We need a one-person air shower for small cleanrooms: electronics, optics and medical packers whose people carry lint in from the gowning room. It stands in the wall between the two rooms. Someone in a gown walks in, gets blown off with HEPA-filtered air and leaves by the other door. They queue at shift change, so aim for half a minute each. The jets must be aimable, and must still leave at 18 m/s when the filters are due for a change. Reckon on 300 a year at a middle price.

It can be 1.7 m wide and 2.4 m high. Depth is 1.3 m up to 2 m above the ground and 1.7 m above that. It's craned in whole, so keep it under 500 kg. Inside I want 650 mm across and 750 mm front to back, clear of anything sticking out, and 650 mm clear at each doorway. The floor must take 130 kg on one heel, on slabs that are up to 5 mm out. The doors must never both be open, and a locked one must hold against a 1.3 kN pull on its handle. A stop button or a power cut must still let people out. Guard moving parts to ISO 13857. Customers already stock 610 x 610 x 69 HEPA cassettes, so use those. The booth's sides get boxed in, so filters and blowers have to come out from inside. Supply is 400 V three-phase with neutral, and everything gets wiped with 70% isopropanol.

We're a sheet-metal shop. There's no money for large press tools or moulds, and our big weldments only come out true to a millimetre or so.

**Design reasoning**

**What the jets demand**

The air speed sets the blower, and the blower sets the cabinet. One-sided jets would halve the nozzles, but the person would have to turn and be blown twice, which the half-minute limit makes tight. So I blow from both sides, with six nozzles a side in two columns and three rows. Each has a 30 mm bore, or 7.07 cm².

I aim for 24 m/s with new filters, to leave room for clogging. That takes 6 x 7.07 cm² x 24 m/s = 0.102 m³/s, or 366 m³/h a side. A cassette rated 220 Pa at 1000 m³/h costs about 80 Pa at that flow. I estimate 815 Pa in all, most of it at the nozzles.

A 220 mm forward-curved wheel at 2800 rpm has a tip speed of 32 m/s. Air density times tip speed squared is 1250 Pa, and 65% of that is about the 815 Pa needed. A backward-curved wheel gives less pressure at the same tip speed, so it would have to be larger. The scroll's side plates already span 302 mm of the 344 mm inside the cabinet.

**One blower or two**

A single blower would have to send half the air across the booth. Even at 18 m/s that is 275 m³/h, or a 76 cm² duct at 10 m/s. It would fit in the 90 mm roof, but beside the lamp and cables, with more joints under pressure and unequal paths to the two sides. Two alike cabinets, each with a 0.55 kW flange motor, repeat the same pieces and need no crossing duct.

In each cabinet, air enters a low grille and prefilter, passes the blower and rises behind the HEPA cassette. It leaves through the nozzles. The chamber is 800 mm wide and each cabinet 350 mm, so the booth is 1500 mm wide.

**Cabinets that are the structure**

A separate skeleton of 40 x 40 x 2 tube needs about 19 m, which is 45 kg before any skin is on. Instead each cabinet is a wrapped shell and a face frame in 1.2 mm DC01, tied by four decks and powder coated. The shop's laser and brake make all of it without special tools. The base and the chamber walls are stainless 304, because they get wiped and walked on.

**A floor that ignores the slab**

Feet under the middle would be out of reach once the tread is down. So the floor spans from plinth to plinth on seven folded joists, and all eight levelling feet are set from above inside the cabinets. With 1275 N at mid-span on one joist alone, the moment is 1275 x 0.871 / 4 = 278 N m. Over about 1660 mm³ that is 167 MPa, against roughly 210 MPa yield. The pan and the 3 mm tread help further.

**Doors that hold, and let go**

A leaf swinging inward would sweep through the person. A sliding one needs its own 782 mm of wall beside the opening, and there is 354 mm. So both doors swing outward on three hinges, each with a bought closer.

A bolt can jam when someone is pushing on the door. A magnetic lock lets go when its current stops, so the stop button and a power cut both free the doors. The 1800 N magnet sits 608 mm from the hinge axis and the far foot of the handle 738 mm. The handle can therefore take 1800 x 608 / 738 = 1480 N.

The magnet hangs under the frame's head. A 2035 mm frame would leave 1.89 m between it and the sill, and tall people would hit their heads. So the frame is 2185 mm tall and leaves 2.04 m; leaves and cabinets follow it.

Weldments true to a millimetre won't line up three hinges. The hinge flags are screwed on after welding, through 6.5 mm holes for M5, over shims. The door's lip seal is 11 mm free in a 7 mm gap, so it follows a leaf that is up to 4 mm off.

**Getting everything out from inside**

The cassette passes a 624 mm opening and is held by four clamps that bottom on the seat. Its 6 mm gasket is squeezed to 3.7 mm, or to 4.4 mm where seat and clamps give, which is 27 to 38%.

Screws all round every wall panel would be slow to undo and hard to wipe. The nozzle panels and upper panels hook behind the face frame, and need eight and three screws. They go in at a slant and swing home, so the sponge gasket never slides. The lower panel has no hooks and keeps sixteen screws. Behind it the blower stands on four rubber mounts and slides out once its plug and four screws are undone.

The inlet guard has 6 mm slots, 17.8 mm from the wheel, where ISO 13857 asks 10. The deck over the blower has 10 mm slots more than 120 mm away, where it asks 80.

**Processes at 300 a year**

- Most sheet pieces are laser cut and folded, which asks for straight bends and few gauges.
- Dishes, balls and retainers for 3600 nozzles a year are spun from 0.8 mm 304, so they are bodies of revolution.
- The 25,200 impeller vanes a year justify a small blanking and forming tool.
- The lamp mask is the one moulding, 120 x 30 mm, so its tool is small.
- Door frames and leaves are sawn 304 tube, welded and brushed.

Motors, filters, toughened panes, closers, locks, door contacts, light barrier and switchgear are bought.

**Order of assembly**

1. Weld the base.
2. Weld and coat the cabinets, fit them out lying down, then screw them to the plinths.
3. Slide in the door frames, shim and bolt them.
4. Lay the tread, screw down the roof, gun the joints and close the roof cover.
5. Carry the wall panels in through the doorway: posts, upper, nozzle, lower.
6. Lower the leaves onto their pins and fit the closers.

**Check against the brief**

- Width and height: met, 1500 mm and 2276 mm over the cable gland.
- Depth: met, 1144 mm over the handles below 2 m, and 1513 mm over the closer arms above it.
- Mass: met on estimate, 385 to 440 kg; to be weighed. The booth hangs whole from four long M12 eye bolts; the lift is to be tested.
- Room inside: met, 731 mm between the stop button and the opposite panel grips, and 836 mm between the inner handles.
- Doorway: met, 669 mm past the inner handle with the door at 90 degrees, 762 mm wide open.
- Heel load: met in the joists, as worked above; the tread between them, their end welds and the plinth walls are to be tested.
- Uneven slab: met, with about 7 mm of foot travel under a full lock nut.
- Jet speed: estimated at 24 m/s new and 20 m/s with loaded filters (235 Pa over the HEPA cassette, 95 Pa over the prefilter); to be tested.
- Aimable jets: met, 22.5 degrees each way.
- Locked door: 1480 N by the magnet's rating; to be tested, because the leaf twists under a pull at mid-height.
- Never both doors open: missed in two cases. At rest both are free, so two people pulling at the same instant can open both. The control board must instead keep the exit door locked at rest and free each door only while the other's magnet reports that it holds. A door contact still reads shut with the leaf just off its magnet, so the magnets need built-in holding sensors; the cleanroom side needs a request button and its own stop button. The board's inputs for these and their wiring have to be worked out. The model that follows has none of this, and the locking holds up its release. The emergency stop or a power cut also frees both. The buyer has yet to say whether escape may override the interlock; if not, one door needs a lock that holds without current, and people get out by the other. The rest of the interlock is to be tested on the board.
- Escape: to be tested; the stop button and a power cut both break the locks' feed.
- Half a minute: 15 s of air and two door closings of 4 s make 23 s plus walking; to be tested.
- Guards, HEPA size and access from inside: met, by the sizes above.
- Supply: met, with the motors in star on 400 V and the 24 V supply between one phase and neutral.
- Isopropanol: 304, glass, silicone and EPDM suit it; powder coat, key film, the ABS lamp mask and the sills' non-slip edges are to be tested.
- Price: not costed; parts and shop hours have to be added up before release.

Weak spots remain. The lowest jets are at 786 mm and reach down to about 605 mm at the middle of the chamber, so shins and shoes get only stray air. That is a miss: a lower row of jets, ducted down past the blower, has to be worked out before release. Each sill is a 63 mm step, as the 1.3 m depth leaves no room for a ramp; whether loose ramps may stand outside it is a question for the buyer. Bare steel would be slippery there and easy to miss, so two black non-slip strips run along each sill. They have no grit to shed. No gauge reports a clogged filter; its pressure drop is read at service, at two ports behind a post cover.

design.py (build123d, millimetres) builds the pieces and their assembly, and ends with product, the parts list, where each made piece names the folder of its shop programs. Its other words: bodies: what moves as one, the first standing still; joins: how the copies of a body hold; joints: a tree, each at 0 in the pose drawn; holds_by: the pair that keeps a setting, or hand, or load; flexible: thin and springy; stops: copies that meet at the end of a range; loops: pins that close a linkage; order: each copy with the way it comes from, and how far; show: about six seconds of the product at work; carries: the load of its use; yearly: how many are made in a year; spec: the ratings, loads, sizes and flows of such a product; drives: what moves each axis; tools: tool points with their payload; harnesses: wires and cables with their ends, holds and runs, cut to length. Part 1 of 6:

FILE: design.py
"""Single-person air shower: two blower cabinets, twelve nozzles and two interlocked doors."""

import math
from itertools import accumulate, pairwise

from build123d import *


# ---------------------------------------------------------------- stock
SHEET = 1.2  # cabinets, base, roof and wall panels
THICK_SHEET = 2  # filter seats, stools and blower bases
PLATE = 3  # scroll sides, filter clamps, lifting pads and foot bearers
FOAM = 4  # gaskets of closed-cell EPDM sponge, 25 kPa at 25%, free
FOAM_GAP = 2.8  # the same, squeezed by 30%
RIM = 15  # spot-weld flanges
CORNER_R = 5  # on loose plates
UPRIGHT_R = 3  # inside the cabinets' full-height folds
BOARD, BOARD_CORNER, BOARD_HOLE = 1.6, 2, 3.2
EDGE_BREAK = 0.4  # on turned pieces; sheets too large to tumble are deburred by hand, and drawn square-edged
CLEAR = {3: 3.4, 4: 4.5, 5: 5.5, 6: 6.6, 12: 14}  # screw holes
CLINCH = {4: (5.4, 7.9, 2), 6: (8.7, 11, 4)}  # self-clinching nuts: hole, body, height
RIVET_NUT = {5: (7, 10, 1, 12, 5.5)}  # hole, head, head height, body, thread
WASHER = {6: (6.4, 12, 1.6), 8: (8.4, 16, 1.6), 12: (13, 24, 2.5)}  # ISO 7089: bore, outside, thickness
STUD_HOLE = {3: 5, 6: 8}  # over a weld stud's flange
WELD_NUT_D, WELD_NUT_HOLE, WELD_NUT_FLATS, WELD_NUT_H = 12, 14.8, 19, 10  # DIN 929
STANDOFF_D, STANDOFF_H = 4.2, 10
WIDE = {4: 5, 5: 6.5, 6: 7.5}  # screw holes that take up the tolerances between weldments
TOOTHED = {5: (5.3, 10, 0.6), 6: (6.4, 11, 0.7)}  # DIN 6798 A: bore, outside, thickness
SPACER_D, SPACER_GRIP = 7, 0.5  # pushed into the gaskets, round each panel screw
GROMMET_HOLE = 20

# ---------------------------------------------------------------- booth
WIDTH, DEPTH, HEIGHT = 1500, 1000, 2250
CHAMBER = 800  # wall to wall
PLINTH_H = 60
ROOF_H = 90
CEILING_Z = HEIGHT - ROOF_H
TREAD_Z, TREAD_T = 50, 3  # walking surface; 1500 N on one heel between two joists stress it to 120 MPa
FLOOR_Z = TREAD_Z - TREAD_T
JOIST_YS = range(-330, 331, 110)
CHANNEL_FLANGE, JOIST_PLAY = 25, 0.2  # the pan's sides are drawn onto the joists before its corners are welded
FOOT_Y, FOOT_SPAN = 420, 220  # four levelling feet inside each plinth, set from above; the floor spans from plinth to plinth
FOOT_D, FOOT_H, FOOT_STUD, FOOT_KEY = 50, 18, 65, 6
BEARER_OUT, BEARER_W, BEARER_H, BEARER_ROOM = 134, 80, 25, 5
PLINTH_WINDOW = (200, 520)  # where the cabinet's floor would only double the sheet

# ---------------------------------------------------------------- door frames
FRAME_W, FRAME_H, FRAME_Z = 868, 2185, 9  # leaves 2.04 m between sill and lock magnet
FRAME_FACE, FRAME_DEEP = 38, 76
FRAME_WALL, SILL_WALL = 1.2, 1.5
FRAME_PROUD = 15
TUBE_R = 2
STOP_VENT, STILE_VENT = 4, 6  # let the air out of welded tubes
JOINT, SIDE_GAP, HEAD_GAP = 1, 3, 3.5  # sealed gaps behind, beside and over each frame
DOOR_Y = DEPTH / 2 + FRAME_PROUD  # outer face of frame and leaf
FRAME_Y = DOOR_Y - FRAME_DEEP / 2
FRAME_TOP = FRAME_Z + FRAME_H
OPENING_W, OPENING_H = FRAME_W - 2 * FRAME_FACE, FRAME_H - 2 * FRAME_FACE
DOOR_Z = FRAME_Z + FRAME_H / 2  # middle of frame and leaf
NOTCH_X, NOTCH_Y = FRAME_W / 2 + SIDE_GAP, DOOR_Y - FRAME_DEEP - JOINT  # the frames' rebate in base and cabinets
FRAME_BOLT_ZS = (250, 750, 1300, 2000)
SHIM_L, SHIM_W, SHIM_T = 30, 18, SIDE_GAP - RIVET_NUT[5][2]  # the nominal pack at each bolt; the fitter suits it to the gap
STOP_FACE, STOP_DEEP = 15, 25
SEAL_W = 11
LIP_BASE, LIP_T, LIP_ROOT, LIP_RUN = 1, 1.2, 0.8, 6  # the doors' lip seal
LIP_H, LIP_GAP = 11, 7  # free, and under the shut leaf: it follows a leaf that is twisted or hung up to 4 off
CROSS_STOP_L = OPENING_W - 2 * STOP_FACE
CROSS_GASKET_L, JAMB_GASKET_L = CROSS_STOP_L + SEAL_W, OPENING_H - 2 * STOP_FACE + SEAL_W  # between the middles of their mitres
SILL_SEAL_T, HEAD_SEAL_T, HEAD_SEAL_L = 1.5, 5, 2 * NOTCH_X  # sponge tape behind and over each frame, free
JOINT_SEAL_Y, SILL_SEAL_Z = (DEPTH - SEAL_W) / 2, FRAME_Z + FRAME_FACE - TUBE_R - SEAL_W / 2
CEILING_GAP = 4  # the roof comes down past the frame heads with 2.5 of room at the least; the joint is gunned afterwards
CEILING_Y = DOOR_Y - FRAME_DEEP - CEILING_GAP

# ---------------------------------------------------------------- door leaves
DOOR_GAP, STILE_GAP = 3, 5  # over and under the leaf, and beside it
LEAF_W, LEAF_H, LEAF_T = OPENING_W - 2 * STILE_GAP, OPENING_H - 2 * DOOR_GAP, 40
LEAF_Y = DOOR_Y - LEAF_T / 2
LEAF_BOTTOM, LEAF_TOP = DOOR_Z - LEAF_H / 2, DOOR_Z + LEAF_H / 2
STILE_W, RAIL_H, BOTTOM_RAIL_H = 75, 90, 80
STILE_X = (LEAF_W - STILE_W) / 2
CAP_PLAY = 0.2  # of the caps in the stiles' ends
LIGHT_W, LIGHT_H = LEAF_W - 2 * STILE_W, (LEAF_H - 2 * RAIL_H - BOTTOM_RAIL_H) / 2  # window and infill alike
BOTTOM_RAIL_Z, TOP_RAIL_Z = LEAF_BOTTOM + BOTTOM_RAIL_H / 2, LEAF_TOP - RAIL_H / 2
MID_RAIL_Z = TOP_RAIL_Z - RAIL_H - LIGHT_H
WINDOW_Z, INFILL_Z = MID_RAIL_Z + (RAIL_H + LIGHT_H) / 2, MID_RAIL_Z - (RAIL_H + LIGHT_H) / 2
SKIN, CORE_T, CORE_ROOM = 0.8, 35, 3  # the infill's skins are bonded to rock wool
INFILL_GAP, INFILL_BOND, INFILL_RIM = 3, 12, 17.5  # room all round it, depth of the silicone from each face, and the skins' flanges
INFILL_W, INFILL_H, INFILL_T = LIGHT_W - 2 * INFILL_GAP, LIGHT_H - 2 * INFILL_GAP, CORE_T + 2 * SKIN
GLASS_T, GLASS_ROOM, GLASS_BITE = 5, 3, 6  # the pane is lifted into the top rail's slot and dropped into the middle rail's
GLASS_W, GLASS_H = LIGHT_W - 2 * GLASS_ROOM, LIGHT_H + 2 * GLASS_BITE
GLASS_SLOT, GLASS_CHANNEL_W, WEDGE_HEAD, WEDGE_LAP, WEDGE_TIP = 11, 26, 1, 1.5, 1.5
GLASS_SWING, GLASS_LIFT = 1.5, 53  # degrees and rise at which the pane's foot clears the rail
GLASS_FILLET = 5  # silicone laps the pane's upright edges by this on both faces
BLOCK_L, BLOCK_W, BLOCK_T, BLOCK_X = 80, 8, INFILL_GAP, 200  # setting blocks under pane and infill
STOP_Y = DOOR_Y - LEAF_T - LIP_GAP - STOP_DEEP / 2
SILL_STRIP_W, SILL_STRIP_T, SILL_STRIP_L = 20, 1, CROSS_STOP_L - 2 * JOINT
SILL_STRIPS = [(DOOR_Y - TUBE_R - SILL_STRIP_W / 2, FRAME_Z + FRAME_FACE), (STOP_Y, FRAME_Z + FRAME_FACE + STOP_FACE)]  # under the leaf, with 2 of room, and on the stop
DOOR_OPEN = 172  # the closer meets the cabinet

HINGE_ZS = (215, 1770, 1990)
HINGE_D, HINGE_L, HINGE_RING = 16, 132, 2
HINGE_CHAMFER = 1
HINGE_PIN_D, HINGE_PIN_L, HINGE_PLAY, HINGE_SOCKET_L = 10, 30, 0.4, 32
HINGE_BUSH_D, BUSH_L, BUSH_PRESS, BUSH_FLANGE_D = 12, 12, 0.03, 15.5  # short, so that a barrel may lean by 1.5 degrees
HINGE_X, HINGE_Y = (LEAF_W + STILE_GAP) / 2, DOOR_Y + HINGE_D / 2 + 0.5
HINGE_HALF = (HINGE_L - HINGE_RING) / 2
# Each barrel is welded to its flag in a fixture, from both sides. The flags are screwed on when frame and leaf are welded, the three barrels clamped in one angle straightedge:
# wide holes give each 0.75 in depth and height, and shims take up the tube's bow. With the door open, they can be set again.
FLAG_W, FLAG_H, FLAG_T, FLAG_Z = 32, 56, 2, (HINGE_RING + HINGE_HALF) / 2  # the flags lie in the door gap
HINGE_SCREWS, HINGE_SCREW_L, LOW_HEAD = [(0, y) for y in (-20, 0, 20)], 10, (9, 1.5, 3)  # M5; head across, high, and its key
HINGE_SHIM_W, HINGE_SHIM_T = 24, STILE_GAP / 2 - FLAG_T  # the nominal pack
HINGE_BACKING, PLUG_WELD, PLUG_WELD_YS = (20, 90), 8, (-36, 36)  # tapped plates in jamb and stile, plug welded and ground flush

PULL_X, PULL_CENTRES, PULL_D, PULL_OUT, PULL_BEND = -255, 180, 16, 46, 24
PULL_XS = (PULL_X - PULL_CENTRES / 2, PULL_X + PULL_CENTRES / 2)
PULL_TAPPED, PULL_DRILLED, PULL_SOCKET = 12, 15, 17  # holes in the feet
ROSE_D, ROSE_T, ROSE_CHAMFER = 26, 3, 1.5
SLEEVE_D, SLEEVE_BORE, SLEEVE_HOLE = 10, 7, 10.2
SPIGOT_D, SPIGOT_L, SPIGOT_PLAY, SPIGOT_BORE, SPIGOT_GROOVE_D, SPIGOT_COLLAR = 10.5, 10, 0.2, 6.2, 9, 2.5

CLOSER_X, CLOSER_Z = 208, 2127
CLOSER_L, CLOSER_H, CLOSER_DEEP, CLOSER_FOOT_L, CLOSER_FOOT_T = 136, 40, 48, 180, 7
CLOSER_HOLES = [(x, z) for x in (-80, 80) for z in (-11, 11)]
SPINDLE_OUT, SPINDLE_D = 27, 14
ARM_L, ARM_ANGLE, ARM_Z, ARM_RISE = 205, 7, 2169, 12
ELBOW_D, CLOSER_PIN_D = 22, 7
SHOE_X, SHOE_Z, SHOE_OUT, SHOE_HOLE = 158, 2204, 20, 20
BACKING_T, CLOSER_BACKING, SHOE_BACKING, SHOE_BACKING_RISE = 5, (212, 44), (160, 36), 12.7  # tapped plates behind closer and shoe
ELBOW_X = CLOSER_X - ARM_L * math.sin(math.radians(ARM_ANGLE))
ELBOW_Y = DOOR_Y + SPINDLE_OUT + ARM_L * math.cos(math.radians(ARM_ANGLE))
ELBOW_Z = ARM_Z + ARM_RISE + 3
SHOE_Y = DEPTH / 2 + SHOE_OUT
LINK_L = math.hypot(ELBOW_X - SHOE_X, ELBOW_Y - SHOE_Y)

LOCK_X, LOCK_L, LOCK_H, LOCK_DEEP, LOCK_HOLE = -215, 170, 35, 22, 70  # 1.8 kN magnetic lock
LOCK_SCREW_Y, LOCK_PAD, ARMATURE_BACKING = 450, (190, 25), (198, 76)  # tapped plates that take its pull
LOCK_PAD_WAIST, LOCK_PAD_NOTCH = 18, 140
LOCK_PAD_T, ARMATURE_BACKING_T, LOCK_SCREW_L = 4, 6, 40
ARMATURE_L, ARMATURE_H, ARMATURE_T, ARMATURE_PAD, ARMATURE_SINK = 130, 33, 11, 2, 6.5
GUIDE_PIN_XS, GUIDE_PIN_D, GUIDE_PIN_L, GUIDE_PIN_GRIP, GUIDE_HOLE = (-45, 45), 4, 16, 7, 6  # the armature rocks on its rubber washer but can't turn
LOCK_Y = DOOR_Y - LEAF_T - WASHER[6][2] - ARMATURE_PAD - ARMATURE_T  # pole face
LOCK_Z = DOOR_Z + OPENING_H / 2 - STOP_FACE - LOCK_PAD_T - LOCK_H / 2
REED_X, REED_D, REED_L, REED_HOLE, REED_GRIP, REED_BARB = -160, 9.5, 18, 9.6, 1.6, 0.5
LEAD_HOLE, LEAD_BORE, LEAD_TUBE_L, HEAD_GROMMET_Y = 8.2, 6, 25, 454  # the lock's leads rise through the frame head into the roof

# ---------------------------------------------------------------- cabinets: x runs from the chamber wall outward
CABINET_W = (WIDTH - CHAMBER) / 2
CABINET_H = CEILING_Z - PLINTH_H
FACE_X = SHEET + FOAM_GAP  # face frame behind the wall panels
REBATE_X = NOTCH_X - CHAMBER / 2
INNER_X0, INNER_X1 = FACE_X + SHEET, CABINET_W - SHEET
DECK_Z, PLENUM_TOP_Z, PLENUM_W = 600, 1640, 670
PLENUM_H = PLENUM_TOP_Z - DECK_Z - SHEET
PLENUM_Z = PLENUM_TOP_Z - PLENUM_H / 2
WALL_RIB_Y, WALL_RIB_L = 115, 990  # keep the pressure space's outer wall from bulging
PLINTH_X = (REBATE_X + CABINET_W) / 2
FEET = [(PLINTH_X + s * FOOT_SPAN / 2, e * FOOT_Y) for e in (-1, 1) for s in (-1, 1)]
ANCHORS, ANCHOR_HOLE = [(PLINTH_X, e * FOOT_Y) for e in (-1, 1)], 12  # for M10 floor anchors, plugged until these are set
LIFT_Y, LIFT_W, LIFT_H = 465, 40, 35  # long M12 eye bolts on a spreader lift one cabinet or, through the roof, the whole booth
LIFT_SLEEVE_D, LIFT_SLEEVE_L = 18, ROOF_H - 3 * SHEET
LIFT_X0, LIFT_X1 = REBATE_X + SHEET, INNER_X1 - 2 * SHEET
LIFT_POINTS = [((LIFT_X0 + LIFT_X1) / 2, e * LIFT_Y) for e in (-1, 1)]
CABINET_SCREWS = [(x, y) for x in (80, 250) for y in (-295, 295)]  # to plinth and roof
SIGNAL_X, MOTOR_CABLE_X, CHASE_Y = 120, 280, 370  # cables drop beside the plenum
CHASE_CABLES = [(SIGNAL_X, CHASE_Y), (MOTOR_CABLE_X, CHASE_Y)]
RISER_X, RISER_Y, CROSSING_Y, RISER_HOLE = 240, 250, 210, 32  # and rise into the roof
ROOF_CABLES = [(RISER_X, y) for y in (-RISER_Y, -CROSSING_Y, RISER_Y)]

SEAM = 2
UPPER_SEAM_Z, LOWER_SEAM_Z = 1650, 615
PANEL_W = 660
BAY_W = 624  # passes the 610 filter
LOWER_PANEL, LOWER_BAY = (TREAD_Z, LOWER_SEAM_Z - SEAM / 2), (90, 597)
LINTEL_Z, LINTEL_NOTCH = 583, 124  # the face frame comes down to carry the top screws, but for a notch that passes the blower's outlet
NOZZLE_PANEL, NOZZLE_BAY = (LOWER_SEAM_Z + SEAM / 2, UPPER_SEAM_Z - SEAM / 2), (637, 1612)
UPPER_PANEL, UPPER_BAY, UPPER_BAY_W = (UPPER_SEAM_Z + SEAM / 2, 2153), (1672, 2131), 830
POST_PANEL = (TREAD_Z, NOZZLE_PANEL[1])
POST_W = NOTCH_Y - PANEL_W / 2 - SEAM
POST_Y = NOTCH_Y - POST_W / 2
HAND_HOLE_W, HAND_HOLE_H, HAND_HOLE_R, HAND_HOLE_SCREW = 70, 180, 8, 12  # to the frame bolts and cable ties, with a screw beyond each end
LONG_HAND_HOLE = (1012, 1623)
HAND_HOLES = [*[(z - HAND_HOLE_H / 2, z + HAND_HOLE_H / 2) for z in FRAME_BOLT_ZS[:2]], LONG_HAND_HOLE]
POST_SCREW_ZS = sorted([85, 500, *[z for low, high in HAND_HOLES for z in (low - HAND_HOLE_SCREW, high + HAND_HOLE_SCREW)]])
EDGE_SCREW_Y = (PANEL_W + BAY_W) / 4
LOWER_SCREWS = [(y, z) for y in range(-225, 226, 150) for z in (81, 592)] + [(y, z) for y in (-EDGE_SCREW_Y, EDGE_SCREW_Y) for z in range(115, 566, 150)]  # they keep its gasket squeezed by 25%
NOZZLE_SCREWS = [(y, 628) for y in range(-225, 226, 150)] + [(y, z) for y in (-EDGE_SCREW_Y, EDGE_SCREW_Y) for z in (760, 1000)]
UPPER_SCREWS = [(y, 2140) for y in (-195, 0, 195)]
POST_SCREWS = [(y, z) for y in (-POST_Y, POST_Y) for z in POST_SCREW_ZS]
PANEL_SCREWS = UPPER_SCREWS + POST_SCREWS + NOZZLE_SCREWS + LOWER_SCREWS
GASKET_W, GASKET_SETBACK, GASKET_EAR = 8, 1, 15  # a strip round each opening, which pushes back with 0.22 N a mm, and an ear round each screw

# Ribs run just inside each opening, beside the gasket, and keep it squeezed by 20% or more between screws and hooks.
# The hooks bear beyond the gasket: a panel is hooked in at a slant, its gasket free, and swung home on them, so the sponge never slides.
RIB_W, RIB_H, RIB_SIDE_ROOM, RIB_END_ROOM = 32, 30, 6, 3  # channels
CROSS_RIB_L, CROSS_RIB_FOOT, CROSS_RIB_H = 226, 16, 25  # angles between them
WEAR_PLATE_W, WEAR_PLATE_PROUD = 50, 1.5  # hooks and rib ends bear on bare stainless steel, clear of the paint
HOOK_PAD, HOOK_ROOM, RIB_RAMP = 3, 2, 8
NOZZLE_HOOK, NOZZLE_TILT, UPPER_HOOK, UPPER_TILT = 28, 8, 18, 20  # reach, and the degrees at which the panel goes in
NOZZLE_RIB_YS = [n * (BAY_W / 2 - RIB_SIDE_ROOM - RIB_W / 2) for n in (-1, 0, 1)]
NOZZLE_RIB = (NOZZLE_BAY[0] + WEAR_PLATE_PROUD, NOZZLE_BAY[1] - WEAR_PLATE_PROUD - HOOK_ROOM)
TOP_RIB_L, TOP_RIB_Z = UPPER_BAY_W - 2 * RIB_SIDE_ROOM, UPPER_BAY[1] - RIB_END_ROOM - RIB_W / 2
UPPER_RIB_YS = [n * (TOP_RIB_L - RIB_W) / 6 for n in (-3, -1, 1, 3)]
UPPER_RIB = (UPPER_BAY[0] + WEAR_PLATE_PROUD, TOP_RIB_Z - RIB_W / 2)
POST_RIB_W, POST_RIB_HOLE = HAND_HOLE_W - 2 * RIB_SIDE_ROOM, 42
GRIP_Z, GRIP_CENTRES, GRIP_D, GRIP_OUT, GRIP_BEND, GRIP_TAPPED = 880, 96, 8, 26, 12, 8  # two on each nozzle panel
GRIP_SCREWS = [(y, GRIP_Z + s * GRIP_CENTRES / 2) for y in NOZZLE_RIB_YS[::2] for s in (-1, 1)]

GRILLE_Z, GRILLE_W, GRILLE_H, GRILLE_R = 275, 560, 360, 8  # return air
GRILLE_SCREWS = [(x, z) for x in (-267, 267) for z in (-120, 120)]
SLOT_L, SLOT_W, SLOT_PITCH, SLOT_COUNT = 68, 6, (78, 12), (6, 22)
PREFILTER_W, PREFILTER_H, PREFILTER_T, PREFILTER_RIM, PREFILTER_PLAY = 500, 300, 20, 15, 3
BEAM_Z, BEAM_D, BEAM_HOLE, BEAM_L, BEAM_NUT_H = 530, 18, 18.5, 48, 4  # M18 light barrier

HEPA, HEPA_T, HEPA_RIM = 610, 69, 20  # standard 610 x 610 x 69 cassette
HEPA_CLEAR = HEPA - 2 * HEPA_RIM
HEPA_GASKET, HEPA_GAP = 6, 3.7  # free and clamped; seat and clamps give up to 0.7 under its 1.7 kN
SEAT_X = 183
SEAT_BAR_W, SEAT_BAR_H, SEAT_BAR_AT = 20, 40, 298  # a tube frame behind the gasket keeps the seat flat
BEAD, BEAD_TOP = 10, 2  # silicone fillet round the seat
TEST_PORT_XS, TEST_PORT_Z = (100, 260), 1500  # behind a post cover: pressure and aerosol on both sides of the filter, with the blower at work
CLAMP_W, CLAMP_STUD, CLAMP_TOE, CLAMP_BEND = 50, 22, 14, 4
CLAMP_YS = (-210, 210)
LEDGE_L, LEDGE_W, LEDGE_H, LEDGE_PLAY = 200, 50, 22, 0.5
LEDGE_FLARE, LEDGE_FLARE_ANGLE = 8, 30  # catches the filter wherever the bay's opening lets it in

NOZZLE_Z, NOZZLE_ROW, NOZZLE_COLUMN = 1132, 346, 330
NOZZLES = [(y * NOZZLE_COLUMN / 2, NOZZLE_Z + z * NOZZLE_ROW) for z in (1, 0, -1) for y in (-1, 1)]
SPUN_T = 0.8
DISH_D, DISH_MOUTH, DISH_FLOOR, DISH_DEEP = 164, 135, 82, 27
BALL_D, BALL_X, BALL_SEAT_D, BALL_ZONE = 76, 37.5, 73.2, 38
JET_D, SPOUT_D, SPOUT_ROOT, SPOUT_H, SHOULDER_H = 30, 36, 45, 33, 25.5
NECK_D, NECK_H = 58, 34
RETAINER_D, CUP_D, CUP_DEEP, CUP_WALL = 168, 84, 12, 10
FRICTION_D, FRICTION_BORE, FRICTION_T = 83, 72, 6
NOZZLE_HOLE, NOZZLE_STUD_CIRCLE, NOZZLE_STUDS = 139, 153, 3
NOZZLE_SWING = 22.5  # the neck meets the retainer

SIGN_X, SIGN_Z, SIGN_W, SIGN_H, SIGN_R = PLINTH_X, 1796, 146, 52, 4  # centred on the cabinet's front
SIGN_WINDOW, SIGN_WINDOW_X = (23, 15), 28
LED_PITCH = 7
MASK_W, MASK_H, MASK_T, MASK_SCREW_X = 120, 30, 6, 52
MASK_WALL, MASK_BOSS, MASK_DRAFT, MASK_FILLET, SIGN_SOCKET_Y = 2, 6.5, 1, 0.6, 6
MASK_LED_HOLE, MASK_PILOT, MASK_CORE, MASK_PLAY = 4.4, 2, 2.5, 0.6

# ---------------------------------------------------------------- blowers (z along the shaft, y up)
# Each turns anticlockwise, seen from the inlet. The tips run at 32 m/s; of the 1250 Pa that the vanes give after slip, 65% are left, for about 300 W.
# With new filters that drives 365 m3/h through six jets of 24 m/s, against 815 Pa: nozzles 545, HEPA filter 85, prefilter 40, inlet and outlet with their guards 145.
# With the HEPA filter loaded to 235 Pa and the prefilter to 95, the jets still have 20 m/s.
WHEEL_D, WHEEL_BORE, BLADES, BLADE_L = 220, 186, 42, 62
BLADE_R, BLADE_CENTRE, BLADE_TURN, BLADE_ARC, BLADE_TAB_ARC = 10, (100.5, 7.5), 2.5, (222.5, 95), (255, 30)
HUB_D, HUB_L, HUB_FLANGE_D, HUB_FLANGE_T, DISC_Z = 28, 31, 56, 3, 12
SCROLL_W = 84
INLET_Z = 2 * PLATE + SCROLL_W
SCROLL = (157, 146, 135, 124)  # axis to the wrap: outlet side, bottom, far side, top
SCROLL_RADII = (144, 132, 122)
TONGUE_X, TONGUE_R, TONGUE_FALL, TONGUE_LEAD_X, TONGUE_LEAD_R = 67, 10, 25, 26, 80
OUTLET_RIM, OUTLET_GASKET, OUTLET_GAP = 12, 10, 7  # the blower slides in under a slip sheet
OUTLET_X, OUTLET_L = (SCROLL[0] + TONGUE_X) / 2, SCROLL[0] - TONGUE_X
SCROLL_MARGIN, AXIS_H = 5, 160
INLET_HOLE, INLET_D, INLET_THROAT, INLET_DEEP, INLET_CIRCLE, INLET_SCREWS = 224, 250, 183, 10.5, 237, 4
INLET_BELL, INLET_CORNER, INLET_BORE = 7.5, 2.5, 182
GUARD_GAP, GUARD_WEB, GUARD_RINGS = 6, 3, range(10, 1, -1)  # ISO 13857 asks 10 from such slots to the wheel, which lies 17.8 behind the guard's face
GUARD_D, GUARD_EAR, GUARD_SPOKES, GUARD_SPOKE_W = 210, 14, 8, 5
OUTLET_SLOT, OUTLET_WEB, OUTLET_SLOTS = 10, 1.5, 8  # guard in the deck; ISO 13857 asks 80 from such slots to the wheel
# Mounts of 27 N/mm sink by 2 under the blower's 13.5 kg and the outlet gasket's 85 N, and are drawn so. On them and the gasket it bounces at 19 Hz, so a fifth of its unbalance gets through.
MOUNT_D, MOUNT_FREE, MOUNT_SINK = 20, 25, 2
MOUNT_H = MOUNT_FREE - MOUNT_SINK
MOUNTS = [(x, z) for x in (-80, 145) for z in (-130, 130)]
STOOL_H, STOOL_MARGIN, BASE_MARGIN = 120, (20, 25), 15  # the margins lie beyond the mounts
BLOWER_X, BLOWER_Y = 174, PLATE + SCROLL_W / 2
BLOWER_Z = PLINTH_H + SHEET + STOOL_H + MOUNT_H + THICK_SHEET + AXIS_H
OUTLET_H = DECK_Z - OUTLET_GAP - BLOWER_Z

# IEC 71 B14 motor, 0.55 kW, 2 poles
MOTOR_FLANGE, MOTOR_FLANGE_T, MOTOR_BOLTS, MOTOR_SPIGOT, MOTOR_SPIGOT_H, MOTOR_SPIGOT_PLAY = 105, 11, 85, 70, 2.5, 0.3
MOTOR_D, MOTOR_L, MOTOR_BOX, MOTOR_BOX_TOP = 138, 213, 94, 112
SHAFT_D, SHAFT_L, SHAFT_SHOULDER, KEY_W, KEY_L, KEY_TOP, KEYWAY_TOP = 14, 30, 17, 5, 20, 9, 9.3
MOTOR_BOX_Z, MOTOR_ENTRY_Y, MOTOR_BOSS, MOTOR_GLAND_D, MOTOR_CABLE_D = -95, 86, 3, 16, 7
MOTOR_ROOM, MOTOR_BLOCK, MOTOR_CLAMPS, MOTOR_POLE_PITCH, MOTOR_EARTH_X = (84, 30, 82), (44, 30, 17), 73, 14, 34  # inside the terminal box
MOTOR_PLUG_X, MOTOR_PLUG_Y, MOTOR_PLUG_DROP, MOTOR_TIE_Y = 170, 175, 10, 295  # its plug hangs under the deck, behind the lower panel
MOTOR_RPM, MOTOR_TORQUE = 2800, 1.88

# ---------------------------------------------------------------- roof
ROOF_LIP, ROOF_LEDGE = 45, 80
ROOF_BEAM_Y, ROOF_BEAM_L, BEAM_HOLE_Z = 400, 1330, 60
ROOF_BEAM_H = ROOF_H - 2 * SHEET
HEADER_L, HEADER_DEEP, HEADER_Z = 1140, 24, FRAME_TOP + HEAD_GAP
COVER_T, COVER_LAP, COVER_SCREW_IN = 1, 21, 10  # lap and screws from the edges of lips and ledges
COVER_Z = HEIGHT - SHEET + COVER_T
COVER_SCREWS = [(x, s * (DEPTH / 2 - ROOF_LIP + COVER_SCREW_IN)) for x in range(-675, 676, 270) for s in (-1, 1)]
LEDGE_SCREW_YS = (-200, 0, 200)
COVER_SCREWS += [(s * (WIDTH / 2 - ROOF_LEDGE + COVER_SCREW_IN), y) for y in LEDGE_SCREW_YS for s in (-1, 1)]
LAMP_D, LAMP_HOLE, LAMP_H = 150, 130, 30
GLAND_AT, GLAND_D, MAINS_D = (-CHAMBER / 2 - RISER_X, RISER_Y), 20, 9  # mains entry
GLAND_TONGUE, GLAND_NOTCH = (120, 60), 34  # it stands on a tongue of the fixed ledge, so the notched cover comes off without it
GLAND_HOLE, GLAND_THREAD, GLAND_H = 20.5, 8, 27
ROOF_EARTH_X = -420  # on the rear beam

# ---------------------------------------------------------------- electrics in the left cabinet
POWER_W, POWER_H, POWER_Z = 720, 280, 1826
BAY_RIB_Y, BAY_RIB_W, BAY_RIB_H, BAY_RIB_L, BAY_RIB_HOLE = 340, 40, 20, 300, 100
POWER_SCREWS = [(x * BAY_RIB_Y, y * BAY_RIB_HOLE) for x in (-1, 1) for y in (-1, 1)]
RAIL_X, RAIL_L = 100, 400
RAIL_SCREW_XS = (-190, 190)
RAIL_SCREWS = [(RAIL_X + x, 0) for x in RAIL_SCREW_XS]
RAIL_UNITS = {  # width, height, depth, front height, shoulder depth on an EN 60715 35 x 7.5 rail
    "End clamp": (9.5, 44, 30, 20, 22),
    "Terminal": (5.2, 47.7, 42, 33.4, 31.5),
    "Earth terminal": (5.2, 47.7, 42, 33.4, 31.5),
    "Main breaker": (71.2, 85, 68, 45, 44),
    "Control breaker": (17.8, 85, 68, 45, 44),
    "Contactor": (45, 58, 73, 34.8, 51.1),
    "Motor protector": (45, 89, 75, 45, 50),
    "Power supply": (40, 125, 113, 110, 100),
}
RAIL_ROW = [  # from the exit end: supply L1 L2 L3 N PE, then the right motor's U V W PE and the bonding wires of roof and right cabinet
    "End clamp", *["Terminal"] * 4, "Earth terminal", "End clamp", *["Terminal"] * 3, *["Earth terminal"] * 3,
    "Main breaker", "Contactor", "Motor protector", "Motor protector", "Control breaker", "Power supply", "End clamp",
]
RAIL_START, RAIL_GAP, RAIL_FOOT, ENTRY_DEEP = 280.4, 0.2, 5.5, 3
POLES = {"Main breaker": (4, 17.8), "Contactor": (4, 9), "Motor protector": (4, 10), "Power supply": (3, 7.5)}  # clamps in a row and their pitch; coils and auxiliary contacts come last
DUCT_W, DUCT_H, DUCT_WALL, DUCT_ROOT, DUCT_SLOT, DUCT_PITCH, DUCT_SCREW_IN = 40, 60, 1.5, 10, 10, 20, 40
LID_SKIRT, LID_BARB, LID_BARB_H = 6, 0.8, 3
DUCT_X, DUCT_Y = -125, 110
DUCTS = {  # middle, turn, length
    **{name: (DUCT_X + (length - DUCT_W) / 2, y, 0, length) for name, y, length in (("Upper", DUCT_Y, 320), ("Lower", -DUCT_Y, 420))},
    "Upright": (DUCT_X, 0, 90, 2 * DUCT_Y - DUCT_W - 4),
}
DUCT_SCREWS = [(x, y + run) if turn else (x + run, y) for x, y, turn, length in DUCTS.values() for run in (DUCT_SCREW_IN - length / 2, length / 2 - DUCT_SCREW_IN)]
BAR_PITCH = 18
BAR_XS, BAR_Y, BAR_SPAN, BAR_H, BAR_FOOT, BAR_W = (-RISER_Y, RISER_Y - BAR_PITCH), 110, 64, 40, 18, 14
BAR_SLOT, BAR_SLOT_X = (3, 6), 5
BAR_HOLE = (BAR_SPAN + BAR_FOOT) / 2 + 1
BAR_SCREWS = [(x + s * BAR_HOLE, BAR_Y) for x in BAR_XS for s in (-1, 1)]
TIE_MOUNT, TIE_MOUNT_H = 28, 6
EARTH_STUD_AT, EARTH_STUD_L, EARTH_NUT_H = (70, 280), 20, 5.2
LUG_BORE, LUG_D, LUG_T, LUG_L, LUG_BARREL = 6.5, 11, 0.8, 16, (4, 5)  # DIN 46234 6-2.5
SPRING_WASHER, SPRING_WASHER_SPLIT = (6.1, 11.8, 1.6), 0.4  # DIN 127 B: bore, outside, thickness
# On each earth stud, from its masked patch of sheet: a washer round the weld flange, base nut, washer, one lug with one wire, washer, spring washer, nut.
BASE_NUT_Z, UNDER_LUG_Z, LUG_Z, OVER_LUG_Z, SPRING_WASHER_Z, EARTH_NUT_Z = accumulate((WASHER[8][2], EARTH_NUT_H, WASHER[6][2], LUG_T, WASHER[6][2], SPRING_WASHER[2]))
TAB_W, TAB_T, TAB_H, TAB_BASE = 6.3, 0.8, 12, 8  # DIN 46244 flat tab
BAY_TAB_AT, PANEL_TAB_AT, ROOF_TAB_AT, COVER_TAB_AT = (70, 220), (220, 1820), (-520, -80), (-520, 80)

CONTROL_BOARD, CONTROL_AT = (150, 100), (-RISER_Y, -20)
CONTROL_HOLES = [(x, y) for x in (-69, 69) for y in (-44, 44)] + [(0, -44), (0, 14)]
FIELD_SOCKETS = {  # reference, middle of the pins, turn (at 0 the mouth faces down), nets
    "supply": ("J1", (67, -14), 90, ("24V_IN", "GND")),
    "contactor": ("J2", (67, 14), 90, ("COIL", "COIL_FEED", "+24V", "READY")),
    "stop": ("J3", (-67, -14), 270, ("+24V", "COIL_FEED", "+24V", "LOCK_FEED")),
    "entry sign": ("J4", (-67, 14), 270, ("+24V", "GND", "BEAM", "ENTRY_RED", "ENTRY_GREEN")),
    "entry door": ("J5", (-28, 42), 180, ("LOCK_FEED", "ENTRY_LOCK", "+24V", "ENTRY_SHUT")),
    "exit door": ("J6", (-6, 42), 180, ("LOCK_FEED", "EXIT_LOCK", "+24V", "EXIT_SHUT")),
    "lamp": ("J7", (12, 42), 180, ("+24V", "LAMP")),
    "exit sign": ("J8", (32, 42), 180, ("+24V", "GND", None, "EXIT_RED", "EXIT_GREEN")),
}
LINK_SOCKET_AT = (-42, -40)
DISPLAY_LINK = ("+5V", "GND", "DATA", "CLOCK", "LATCH", "KEYS", "SPEAKER", "SPEAKER_RETURN")
BEAM_LINK = ("+24V", "GND", "BEAM")
BEAM_PINS = (("1", "brown"), ("3", "blue"), ("4", "black"))  # the same nets in a sensor's M8 socket, IEC 60947-5-2
SIGN_LINK = (*BEAM_LINK, "RED", "GREEN")

DISPLAY_BOARD, DISPLAY_Z = (140, 90), 1740
DISPLAY_HOLES = [(x, y) for x in (-64, 64) for y in (-39, 39)] + [(0, -32)]
DISPLAY_WINDOW, DIGITS_AT = (28, 21), (-22, 16)
STATUS_LAMPS, STATUS_LAMP_HOLE = [(x, DIGITS_AT[1]) for x in (22, 36, 50)], 5.5
KEYS, KEY_D = [(x, -20) for x in (-45, -15, 15, 45)], 20
KEY_PAD_D, KEY_PAD_T = 6, 0.38  # stock film
DISPLAY_SOCKET_AT, SPEAKER_SOCKET_AT = (42, -36), (62, -22)
FOIL, FOIL_T, FOIL_R = (160, 110), 0.25, 6
SPEAKER_Y, SPEAKER_D, SOUND_HOLE, SOUND_RINGS = 90, 50, 4, ((16, 6), (32, 12))
ESTOP_Z, ESTOP_D, ESTOP_HOLE, ESTOP_TRAVEL = FRAME_BOLT_ZS[2], 22, 22.3, 5
ESTOP_ENTRY, ESTOP_PITCH = -39, 10
SWITCH_Z, SWITCH_PLATE, SWITCH_PLATE_T, SWITCH_OFF = 1760, 64, 5, 90  # main switch, on the left cabinet's exit end
SWITCH_COLLAR_D, SWITCH_COLLAR_H, SWITCH_HANDLE_D, SWITCH_HANDLE_H, SWITCH_GRIP_W, SWITCH_STEM_D = 60, 24, 52, 34, 12, 10
SWITCH_KEY, SWITCH_KEYWAY = (3, 12.7, 1), (3.2, 13)
PADLOCK_HOLE, PADLOCK_Z = 8, 16
SWITCH_NECK, SWITCH_BLOCK, SWITCH_POLES, SWITCH_PITCH, SWITCH_ENTRY = 13, (72, 56, 48), 5, 14, -34

UP = (Align.CENTER, Align.CENTER, Align.MIN)
DOWN = (Align.CENTER, Align.CENTER, Align.MAX)


# ================================================================ sketches and features that many pieces share
def sheet_faces(points, t):
    """Corners and bend radii of a sheet's two faces. One runs through the points, the metal lies to its left;
    a third number is that bend's inside radius, else one thickness."""
    near = [Vector(p[0], p[1]) for p in points]
    ways = [(b - a).normalized() for a, b in zip(near, near[1:])]
    lefts = [Vector(-w.Y, w.X) for w in ways]
    far = [p + (a + b) * (t / (1 + a.dot(b))) for p, a, b in zip(near, lefts[:1] + lefts, lefts + lefts[-1:])]
    bends = [(p[2] if len(p) > 2 else t, a.cross(b).Z > 0) for p, a, b in zip(points[1:], ways, ways[1:])]
    return (near, [r + t * left for r, left in bends]), (far, [r + t * (not left) for r, left in bends])


def folded(points, t=SHEET):
    """Section of a folded or spun sheet."""
    (near, near_radii), (far, far_radii) = sheet_faces(points, t)
    with BuildSketch() as section:
        with BuildLine():
            FilletPolyline(*near, radius=near_radii)
            FilletPolyline(*far, radius=far_radii)
            Line(near[0], far[0])
            Line(near[-1], far[-1])
        make_face()
    return section.sketch


def tube_section(w, h, wall=SHEET):
    with BuildSketch() as section:
        RectangleRounded(w, h, TUBE_R)
        RectangleRounded(w - 2 * wall, h - 2 * wall, TUBE_R - wall, mode=Mode.SUBTRACT)
    return section.sketch


def channel_section(height):
    return folded([(CHANNEL_FLANGE, height), (0, height), (0, 0), (CHANNEL_FLANGE, 0)])


def hat_section(width, height, foot, t=SHEET):
    x = width / 2
    return folded([(-x - foot, 0), (-x, 0), (-x, height - t), (x, height - t), (x, 0), (x + foot, 0)], t)


def blade_section(arc, play=0.0):
    start, sweep_angle = arc[0] - 10 * play, arc[1] + 20 * play
    with BuildSketch() as section:
        with BuildLine():
            inner = CenterArc((0, 0), BLADE_R - play, start, sweep_angle)
            outer = CenterArc((0, 0), BLADE_R + SHEET + play, start, sweep_angle)
            Line(inner @ 0, outer @ 0)
            Line(inner @ 1, outer @ 1)
        make_face()
    return section.sketch


def corners(w, h):
    return [(-w / 2, -h / 2), (w / 2, -h / 2), (w / 2, h / 2), (-w / 2, h / 2)]


def bolt_circle(d, count, start=90):
    return [tuple(place.position)[:2] for place in PolarLocations(d / 2, count, start).local_locations]


def middle(span):
    return (span[0] + span[1]) / 2


def holes(points, d, depth=PLATE, on=Plane.XY):
    """Round holes, reaching depth to both sides of the plane."""
    with BuildSketch(on) as circles:
        with Locations(*points):
            Circle(d / 2)
    extrude(circles.sketch, amount=depth, both=True, mode=Mode.SUBTRACT)


def drill_point(d):
    return d / 2 / math.tan(math.radians(59))


def drilled(points, d, depth):
    """Blind holes that rise from z = 0 and end in the drill's point."""
    with Locations(*points):
        Cylinder(d / 2, depth, align=UP, mode=Mode.SUBTRACT)
        with Locations((0, 0, depth)):
            Cone(d / 2, 0, drill_point(d), align=UP, mode=Mode.SUBTRACT)


def windows(points, w, h, r=3, depth=PLATE, on=Plane.XY):
    """Oblong cut-outs, reaching depth to both sides of the plane."""
    with BuildSketch(on) as oblongs:
        with Locations(*points):
            RectangleRounded(w, h, r)
    extrude(oblongs.sketch, amount=depth, both=True, mode=Mode.SUBTRACT)


def blank(w, h, t=SHEET, r=1.5):
    with BuildSketch() as outline:
        RectangleRounded(w, h, r)
    extrude(outline.sketch, amount=t)


def pan(outline, heights, t=SHEET, lips=None, closed=False):
    """A flat with flanges folded up from its edges. The square-cornered outline runs anticlockwise round the outside;
    each edge has its flange's height, or 0, and may have a return lip. closed: the corners are lapped for welding."""
    points = [Vector(p) for p in outline]
    ways = [(b - a).normalized() for a, b in zip(points, points[1:] + points[:1])]
    setbacks = [Vector(-w.Y, w.X) * (2 * t if h else 0) for w, h in zip(ways, heights)]
    flat = [p + setbacks[k - 1] + setbacks[k] for k, p in enumerate(points)]
    with BuildSketch() as floor:
        Polygon(*flat, align=None)
    extrude(floor.sketch, amount=t)
    for k, (a, b, way, h, lip) in enumerate(zip(flat, flat[1:] + flat[:1], ways, heights, lips or [0] * len(heights))):
        if not h:
            continue
        across = Plane(a - setbacks[k], x_dir=(way.Y, -way.X), z_dir=-way)
        section = folded([(-3 * t, 0), (0, 0), (0, h)] + [(-lip, h)] * bool(lip), t)
        extrude(across * section, amount=(b - a).length, dir=way)
        if closed:
            ear = t - 0.2 if k % 2 else 2 * t
            with BuildSketch(across.offset(ear)) as wall:
                with Locations((0, 2 * t)):
                    Rectangle(t, h - (4 if lip else 2) * t, align=(Align.MAX, Align.MIN))
            extrude(wall.sketch, amount=(b - a).length + 2 * ear, dir=way)


def turned(points):
    """A solid of revolution about z from its [r, z] outline."""
    with BuildSketch(Plane.XZ) as outline:
        Polygon(*points, align=None)
    revolve(outline.sketch, Axis.Z)


# ================================================================ base
def make_plinth():
    width = WIDTH / 2 - NOTCH_X
    with BuildPart() as plinth:
        pan(corners(width, DEPTH), [PLINTH_H] * 4, lips=[0, RIM] * 2, closed=True)
        with Locations(*[(-width / 2, e * DEPTH / 2, PLINTH_H) for e in (-1, 1)]):  # the inner lip ends short of the foot bearers
            Box(2 * RIM, DEPTH - 2 * (FOOT_Y - BEARER_ROOM) + BEARER_W, 2 * SHEET, align=DOWN, mode=Mode.SUBTRACT)
        windows([(0, 0)], *PLINTH_WINDOW, RIM)
        holes([(x - PLINTH_X, y) for x, y in CABINET_SCREWS], CLINCH[6][0])
        holes([(x - PLINTH_X, y) for x, y in FEET], CLEAR[WELD_NUT_D])
        holes([(x - PLINTH_X, y) for x, y in ANCHORS], ANCHOR_HOLE)
    return plinth.part


def make_foot_bearer():
    """A channel across the plinth, with the weld nuts of two feet. Its legs are welded to the inner wall, which carries the floor."""
    inner, y = REBATE_X + SHEET + 2 * PLATE - PLINTH_X, BEARER_W / 2
    with BuildPart() as bearer:
        pan([(inner, -y), (BEARER_OUT, -y), (BEARER_OUT, y), (inner, y)], [BEARER_H, 0] * 2, PLATE, closed=True)
        holes([(s * FOOT_SPAN / 2, 0) for s in (-1, 1)], WELD_NUT_HOLE)
        holes([(0, 0)], ANCHOR_HOLE)
    return bearer.part


def make_levelling_foot():
    """Screwed right in, level with the plinth's edge."""
    with BuildPart() as foot:
        turned([(0, 0), (FOOT_D / 2, 0), (FOOT_D / 2, 4), (10, 11), (0, 11)])
        with BuildSketch():
            RegularPolygon(8.5, 6, major_radius=False)
        extrude(amount=FOOT_H)
        Cylinder(WELD_NUT_D / 2, FOOT_H + FOOT_STUD, align=UP)
        chamfer(foot.edges().sort_by(Axis.Z)[-1], 1)
        hex_socket(FOOT_KEY, FOOT_H + FOOT_STUD, FOOT_KEY)
    return foot.part


def make_anchor_plug():
    """Its bead catches under the foot bearer."""
    r, grip = ANCHOR_HOLE / 2, 2 * SHEET + PLATE
    with BuildPart() as plug:
        turned([(0, 2), (r + 2, 2), (r + 3, 0), (r, 0), (r, -grip), (r + 0.8, -grip), (r - 1.5, -grip - 4), (0, -grip - 4)])
    return plug.part


def make_floor_pan():
    with BuildPart() as floor:
        pan(corners(2 * NOTCH_X, 2 * NOTCH_Y), [FLOOR_Z] * 4, closed=True)
    return floor.part


def make_floor_joist():
    """A channel, its web on z = 0. Each end flange has two spot welds to the pan's side, where this laps the plinth; 1500 N on one end shear them with 40 MPa."""
    with BuildPart() as joist:
        pan(corners(2 * (NOTCH_X - SHEET) - JOIST_PLAY, FLOOR_Z - SHEET), [CHANNEL_FLANGE, RIM] * 2)
    return joist.part


def make_sill_bearer():
    with BuildPart() as bearer:
        pan(corners(2 * NOTCH_X, DEPTH / 2 - NOTCH_Y), [FRAME_Z, 0, FRAME_Z, 0])
    return bearer.part

def make_tread():
    with BuildPart() as tread:
        blank(CHAMBER - 2 * SEAM, 2 * NOTCH_Y, TREAD_T, CORNER_R)
    return tread.part


# ================================================================ cabinet weldment
def cabinet_shell():
    y, back = DEPTH / 2, NOTCH_Y - SHEET
    folds = [(REBATE_X, -y), (CABINET_W, -y), (CABINET_W, y), (REBATE_X, y)]
    extrude(folded([(REBATE_X, -back), *[(*fold, UPRIGHT_R) for fold in folds], (REBATE_X, back)]), amount=CABINET_H, dir=(0, 0, 1))
    holes([(s * FRAME_Y, z - PLINTH_H) for s in (-1, 1) for z in FRAME_BOLT_ZS], WIDE[5], on=Plane.YZ.offset(REBATE_X))
    windows([(SIGN_X + s * SIGN_WINDOW_X, SIGN_Z - PLINTH_H) for s in (-1, 1)], *SIGN_WINDOW, r=1, on=Plane.XZ.offset(-y))


def make_cabinet_shell():
    with BuildPart() as shell:
        cabinet_shell()
    return shell.part


def make_switch_cabinet_shell():
    """The left one, with the main switch's keyed hole, IEC 60947-5-1."""
    with BuildPart() as shell:
        cabinet_shell()
        with BuildSketch(Plane.XZ.offset(DEPTH / 2)):
            with Locations((SIGN_X, SWITCH_Z - PLINTH_H)):
                Circle(ESTOP_HOLE / 2)
                Rectangle(*SWITCH_KEYWAY, align=(Align.CENTER, Align.MIN))
        extrude(amount=-SHEET, mode=Mode.SUBTRACT)
    return shell.part


def make_face_frame():
    """Carries the wall panels; y counts from the ground."""
    section = folded([(-NOTCH_Y, REBATE_X - FACE_X), (-NOTCH_Y, 0, UPRIGHT_R), (NOTCH_Y, 0, UPRIGHT_R), (NOTCH_Y, REBATE_X - FACE_X)])
    with BuildPart() as frame:
        extrude(Plane.XZ.offset(-FLOOR_Z) * section, amount=CEILING_Z - FLOOR_Z, dir=(0, 1, 0))
        for width, bay in ((BAY_W, (LOWER_BAY[0], LINTEL_Z)), (LINTEL_NOTCH, LOWER_BAY), (BAY_W, NOZZLE_BAY), (UPPER_BAY_W, UPPER_BAY)):
            windows([(0, middle(bay))], width, bay[1] - bay[0])
        for hole in HAND_HOLES:
            windows([(s * POST_Y, middle(hole)) for s in (-1, 1)], HAND_HOLE_W, hole[1] - hole[0], HAND_HOLE_R)
        holes(PANEL_SCREWS, CLINCH[4][0])
    return frame.part


def wear_plate(height):
    """Spot-welded behind the edge of an opening, and masked for coating."""
    with BuildPart() as plate:
        blank(WEAR_PLATE_W, height)
    return plate.part


def make_hook_plate():
    return wear_plate(NOZZLE_HOOK)


def make_sill_plate():
    return wear_plate(UPPER_HOOK)


def deck():
    """A shelf that fills the cabinet's plan, notched round the door rebates."""
    # Its laps and corners are caulked with silicone after coating; the beads aren't drawn
    x, y, end = REBATE_X + SHEET + UPRIGHT_R, NOTCH_Y - SHEET - UPRIGHT_R, DEPTH / 2 - SHEET
    outline = [(INNER_X0, -y), (x, -y), (x, -end), (INNER_X1, -end), (INNER_X1, end), (x, end), (x, y), (INNER_X0, y)]
    pan(outline, [0, 0, RIM, RIM, RIM, 0, 0, RIM])


def make_cabinet_floor():
    with BuildPart() as floor:
        deck()
        holes(CABINET_SCREWS, WIDE[6])
        holes(FEET, CLEAR[WELD_NUT_D])
        holes(ANCHORS, ANCHOR_HOLE)
    return floor.part


def make_blower_deck():
    with BuildPart() as shelf:
        deck()
        with BuildSketch():
            with Locations((BLOWER_X + OUTLET_X, 0)):
                with GridLocations(OUTLET_SLOT + OUTLET_WEB, 0, OUTLET_SLOTS, 1):
                    RectangleRounded(OUTLET_SLOT, SCROLL_W, OUTLET_WEB)
        extrude(amount=SHEET, mode=Mode.SUBTRACT)  # keeps hands out of the blower while the filter is out
        holes(CHASE_CABLES, GROMMET_HOLE)
    return shelf.part


def make_plenum_top():
    with BuildPart() as shelf:
        deck()
        holes(CHASE_CABLES, GROMMET_HOLE)
    return shelf.part


def make_cabinet_top():
    with BuildPart() as top:
        deck()
        holes(CABINET_SCREWS, CLINCH[6][0])
        holes([(x, -y) for x, y in ROOF_CABLES], GROMMET_HOLE)  # it lies flanges down
        holes(LIFT_POINTS, CLEAR[WELD_NUT_D])
    return top.part


def make_lifting_pad():
    """A channel from wall to wall; a quarter of the booth's weight stresses it to 50 MPa."""
    with BuildPart() as pad:
        pan(corners(LIFT_X1 - LIFT_X0, LIFT_W), [LIFT_H, 0] * 2, PLATE)
        holes([(0, 0)], WELD_NUT_HOLE)
    return pad.part


def plenum_side():
    width = INNER_X1 - INNER_X0
    pan(corners(width, PLENUM_H), [RIM] * 4)
    with Locations(*corners(width, PLENUM_H)[:2]):  # room for the deck's flanges
        Box(4 * SHEET, 2 * RIM, RIM, align=UP, mode=Mode.SUBTRACT)


def make_plenum_side():
    with BuildPart() as side:
        plenum_side()
    return side.part


def make_ported_plenum_side():
    with BuildPart() as side:
        plenum_side()
        holes([(x - middle((INNER_X0, INNER_X1)), TEST_PORT_Z - PLENUM_Z) for x in TEST_PORT_XS], CLINCH[6][0])
    return side.part


def make_filter_wall():
    """Flat seat for the gasket of a 610 x 610 HEPA cassette (EN 1822)."""
    with BuildPart() as seat:
        pan(corners(PLENUM_W, PLENUM_H), [CHANNEL_FLANGE] * 4, THICK_SHEET, closed=True)
        windows([(0, NOZZLE_Z - PLENUM_Z)], HEPA_CLEAR, HEPA_CLEAR)
    return seat.part


def make_seat_bar():
    """Each of the four butts on the side of the next, so one end stays open."""
    with BuildPart() as bar:
        extrude(Plane.YZ * tube_section(SEAT_BAR_W, SEAT_BAR_H), amount=SEAT_BAR_AT, both=True)
    return bar.part


def make_seat_sealant():
    """Run in with the cabinet on its back. It shuts the seat's laps and corner reliefs, by which air would pass the filter."""
    with BuildPart() as bead:
        Box(PLENUM_W, PLENUM_H, BEAD - BEAD_TOP, align=UP)
        with BuildSketch():
            RectangleRounded(PLENUM_W - 2 * BEAD, PLENUM_H - 2 * BEAD, BEAD_TOP)
        extrude(amount=BEAD - BEAD_TOP, taper=-45, mode=Mode.SUBTRACT)
    return bead.part


def make_filter_ledge():
    """One carries the filter, two guide its sides; the flared edge leads it in."""
    mouth = (-LEDGE_FLARE, LEDGE_W + LEDGE_FLARE / math.tan(math.radians(LEDGE_FLARE_ANGLE)))
    with BuildPart() as ledge:
        extrude(Plane.YZ * folded([(-LEDGE_H, 0), (0, 0), (0, LEDGE_W), mouth], THICK_SHEET), amount=LEDGE_L / 2, both=True)
    return ledge.part


def make_filter_clamp():
    """The foot bottoms on the seat, so the nut can't crush the gasket."""
    web, high = CLAMP_BEND - CLAMP_STUD, HEPA_T + HEPA_GAP
    section = folded([(-CLAMP_STUD - CLAMP_TOE, high), (web, high, CLAMP_BEND), (web, 0, CLAMP_BEND), (CLAMP_STUD, 0)], PLATE)
    with BuildPart() as clamp:
        extrude(Plane.YZ * section, amount=CLAMP_W / 2, both=True)
        ends = clamp.edges().filter_by(Axis.Z).group_by(Axis.Y)
        fillet(ends[0] + ends[-1], PLATE)
        holes([(0, 0)], STUD_HOLE[6])
    return clamp.part


def make_bay_rib():
    """Stiffens the shell in the upper bay, and carries the power plate."""
    with BuildPart() as rib:
        extrude(Plane.XZ * hat_section(BAY_RIB_W, BAY_RIB_H, RIM), amount=BAY_RIB_L / 2, both=True)
        holes([(0, -BAY_RIB_HOLE), (0, BAY_RIB_HOLE)], CLINCH[6][0], BAY_RIB_H)
    return rib.part


def make_wall_rib():
    with BuildPart() as rib:
        extrude(Plane.XZ * hat_section(BAY_RIB_W, BAY_RIB_H, RIM), amount=WALL_RIB_L / 2, both=True)
    return rib.part


def make_blower_stool():
    (x0, z0), (x1, z1) = MOUNTS[0], MOUNTS[-1]
    with BuildPart() as stool:
        extrude(Plane.YZ * hat_section(z1 - z0 + 2 * STOOL_MARGIN[1], STOOL_H, CHANNEL_FLANGE, THICK_SHEET), amount=(x1 - x0) / 2 + STOOL_MARGIN[0], both=True)
        holes(corners(x1 - x0, z1 - z0), CLINCH[6][0], on=Plane.XY.offset(STOOL_H))
    return stool.part


# ================================================================ wall panels: x along the wall, y up, z into the cabinet
def wall_sheet(width, span, screws):
    blank(width, span[1] - span[0])
    holes([(y, z - middle(span)) for y, z in screws], WIDE[4])


def wall_gasket(span, screws, bay_width, bays):
    """Runs round one opening, or a column of them, behind the panel that covers span."""
    reach, rim = (bays[0][0], bays[-1][1]), 2 * (GASKET_SETBACK + GASKET_W)
    ears = [(y, z - middle(span)) for y, z in screws]
    with BuildSketch() as outline:
        with Locations((0, middle(reach) - middle(span))):
            Rectangle(bay_width + rim, reach[1] - reach[0] + rim)
        for bay in bays:
            with Locations((0, middle(bay) - middle(span))):
                Rectangle(bay_width + 2 * GASKET_SETBACK, bay[1] - bay[0] + 2 * GASKET_SETBACK, mode=Mode.SUBTRACT)
        with Locations(*ears):
            Rectangle(GASKET_EAR, GASKET_EAR)
        fillet(outline.vertices(), 2)
    extrude(outline.sketch, amount=FOAM)
    holes(ears, SPACER_D - SPACER_GRIP, FOAM)


def make_panel_spacer():
    """The panel screw clamps through it, so it sets the gasket's squeeze."""
    with BuildPart() as spacer:
        Cylinder(SPACER_D / 2, FOAM_GAP, align=UP)
        chamfer(spacer.edges().sort_by(Axis.Z)[-1], EDGE_BREAK)
        Hole(CLEAR[4] / 2)
    return spacer.part
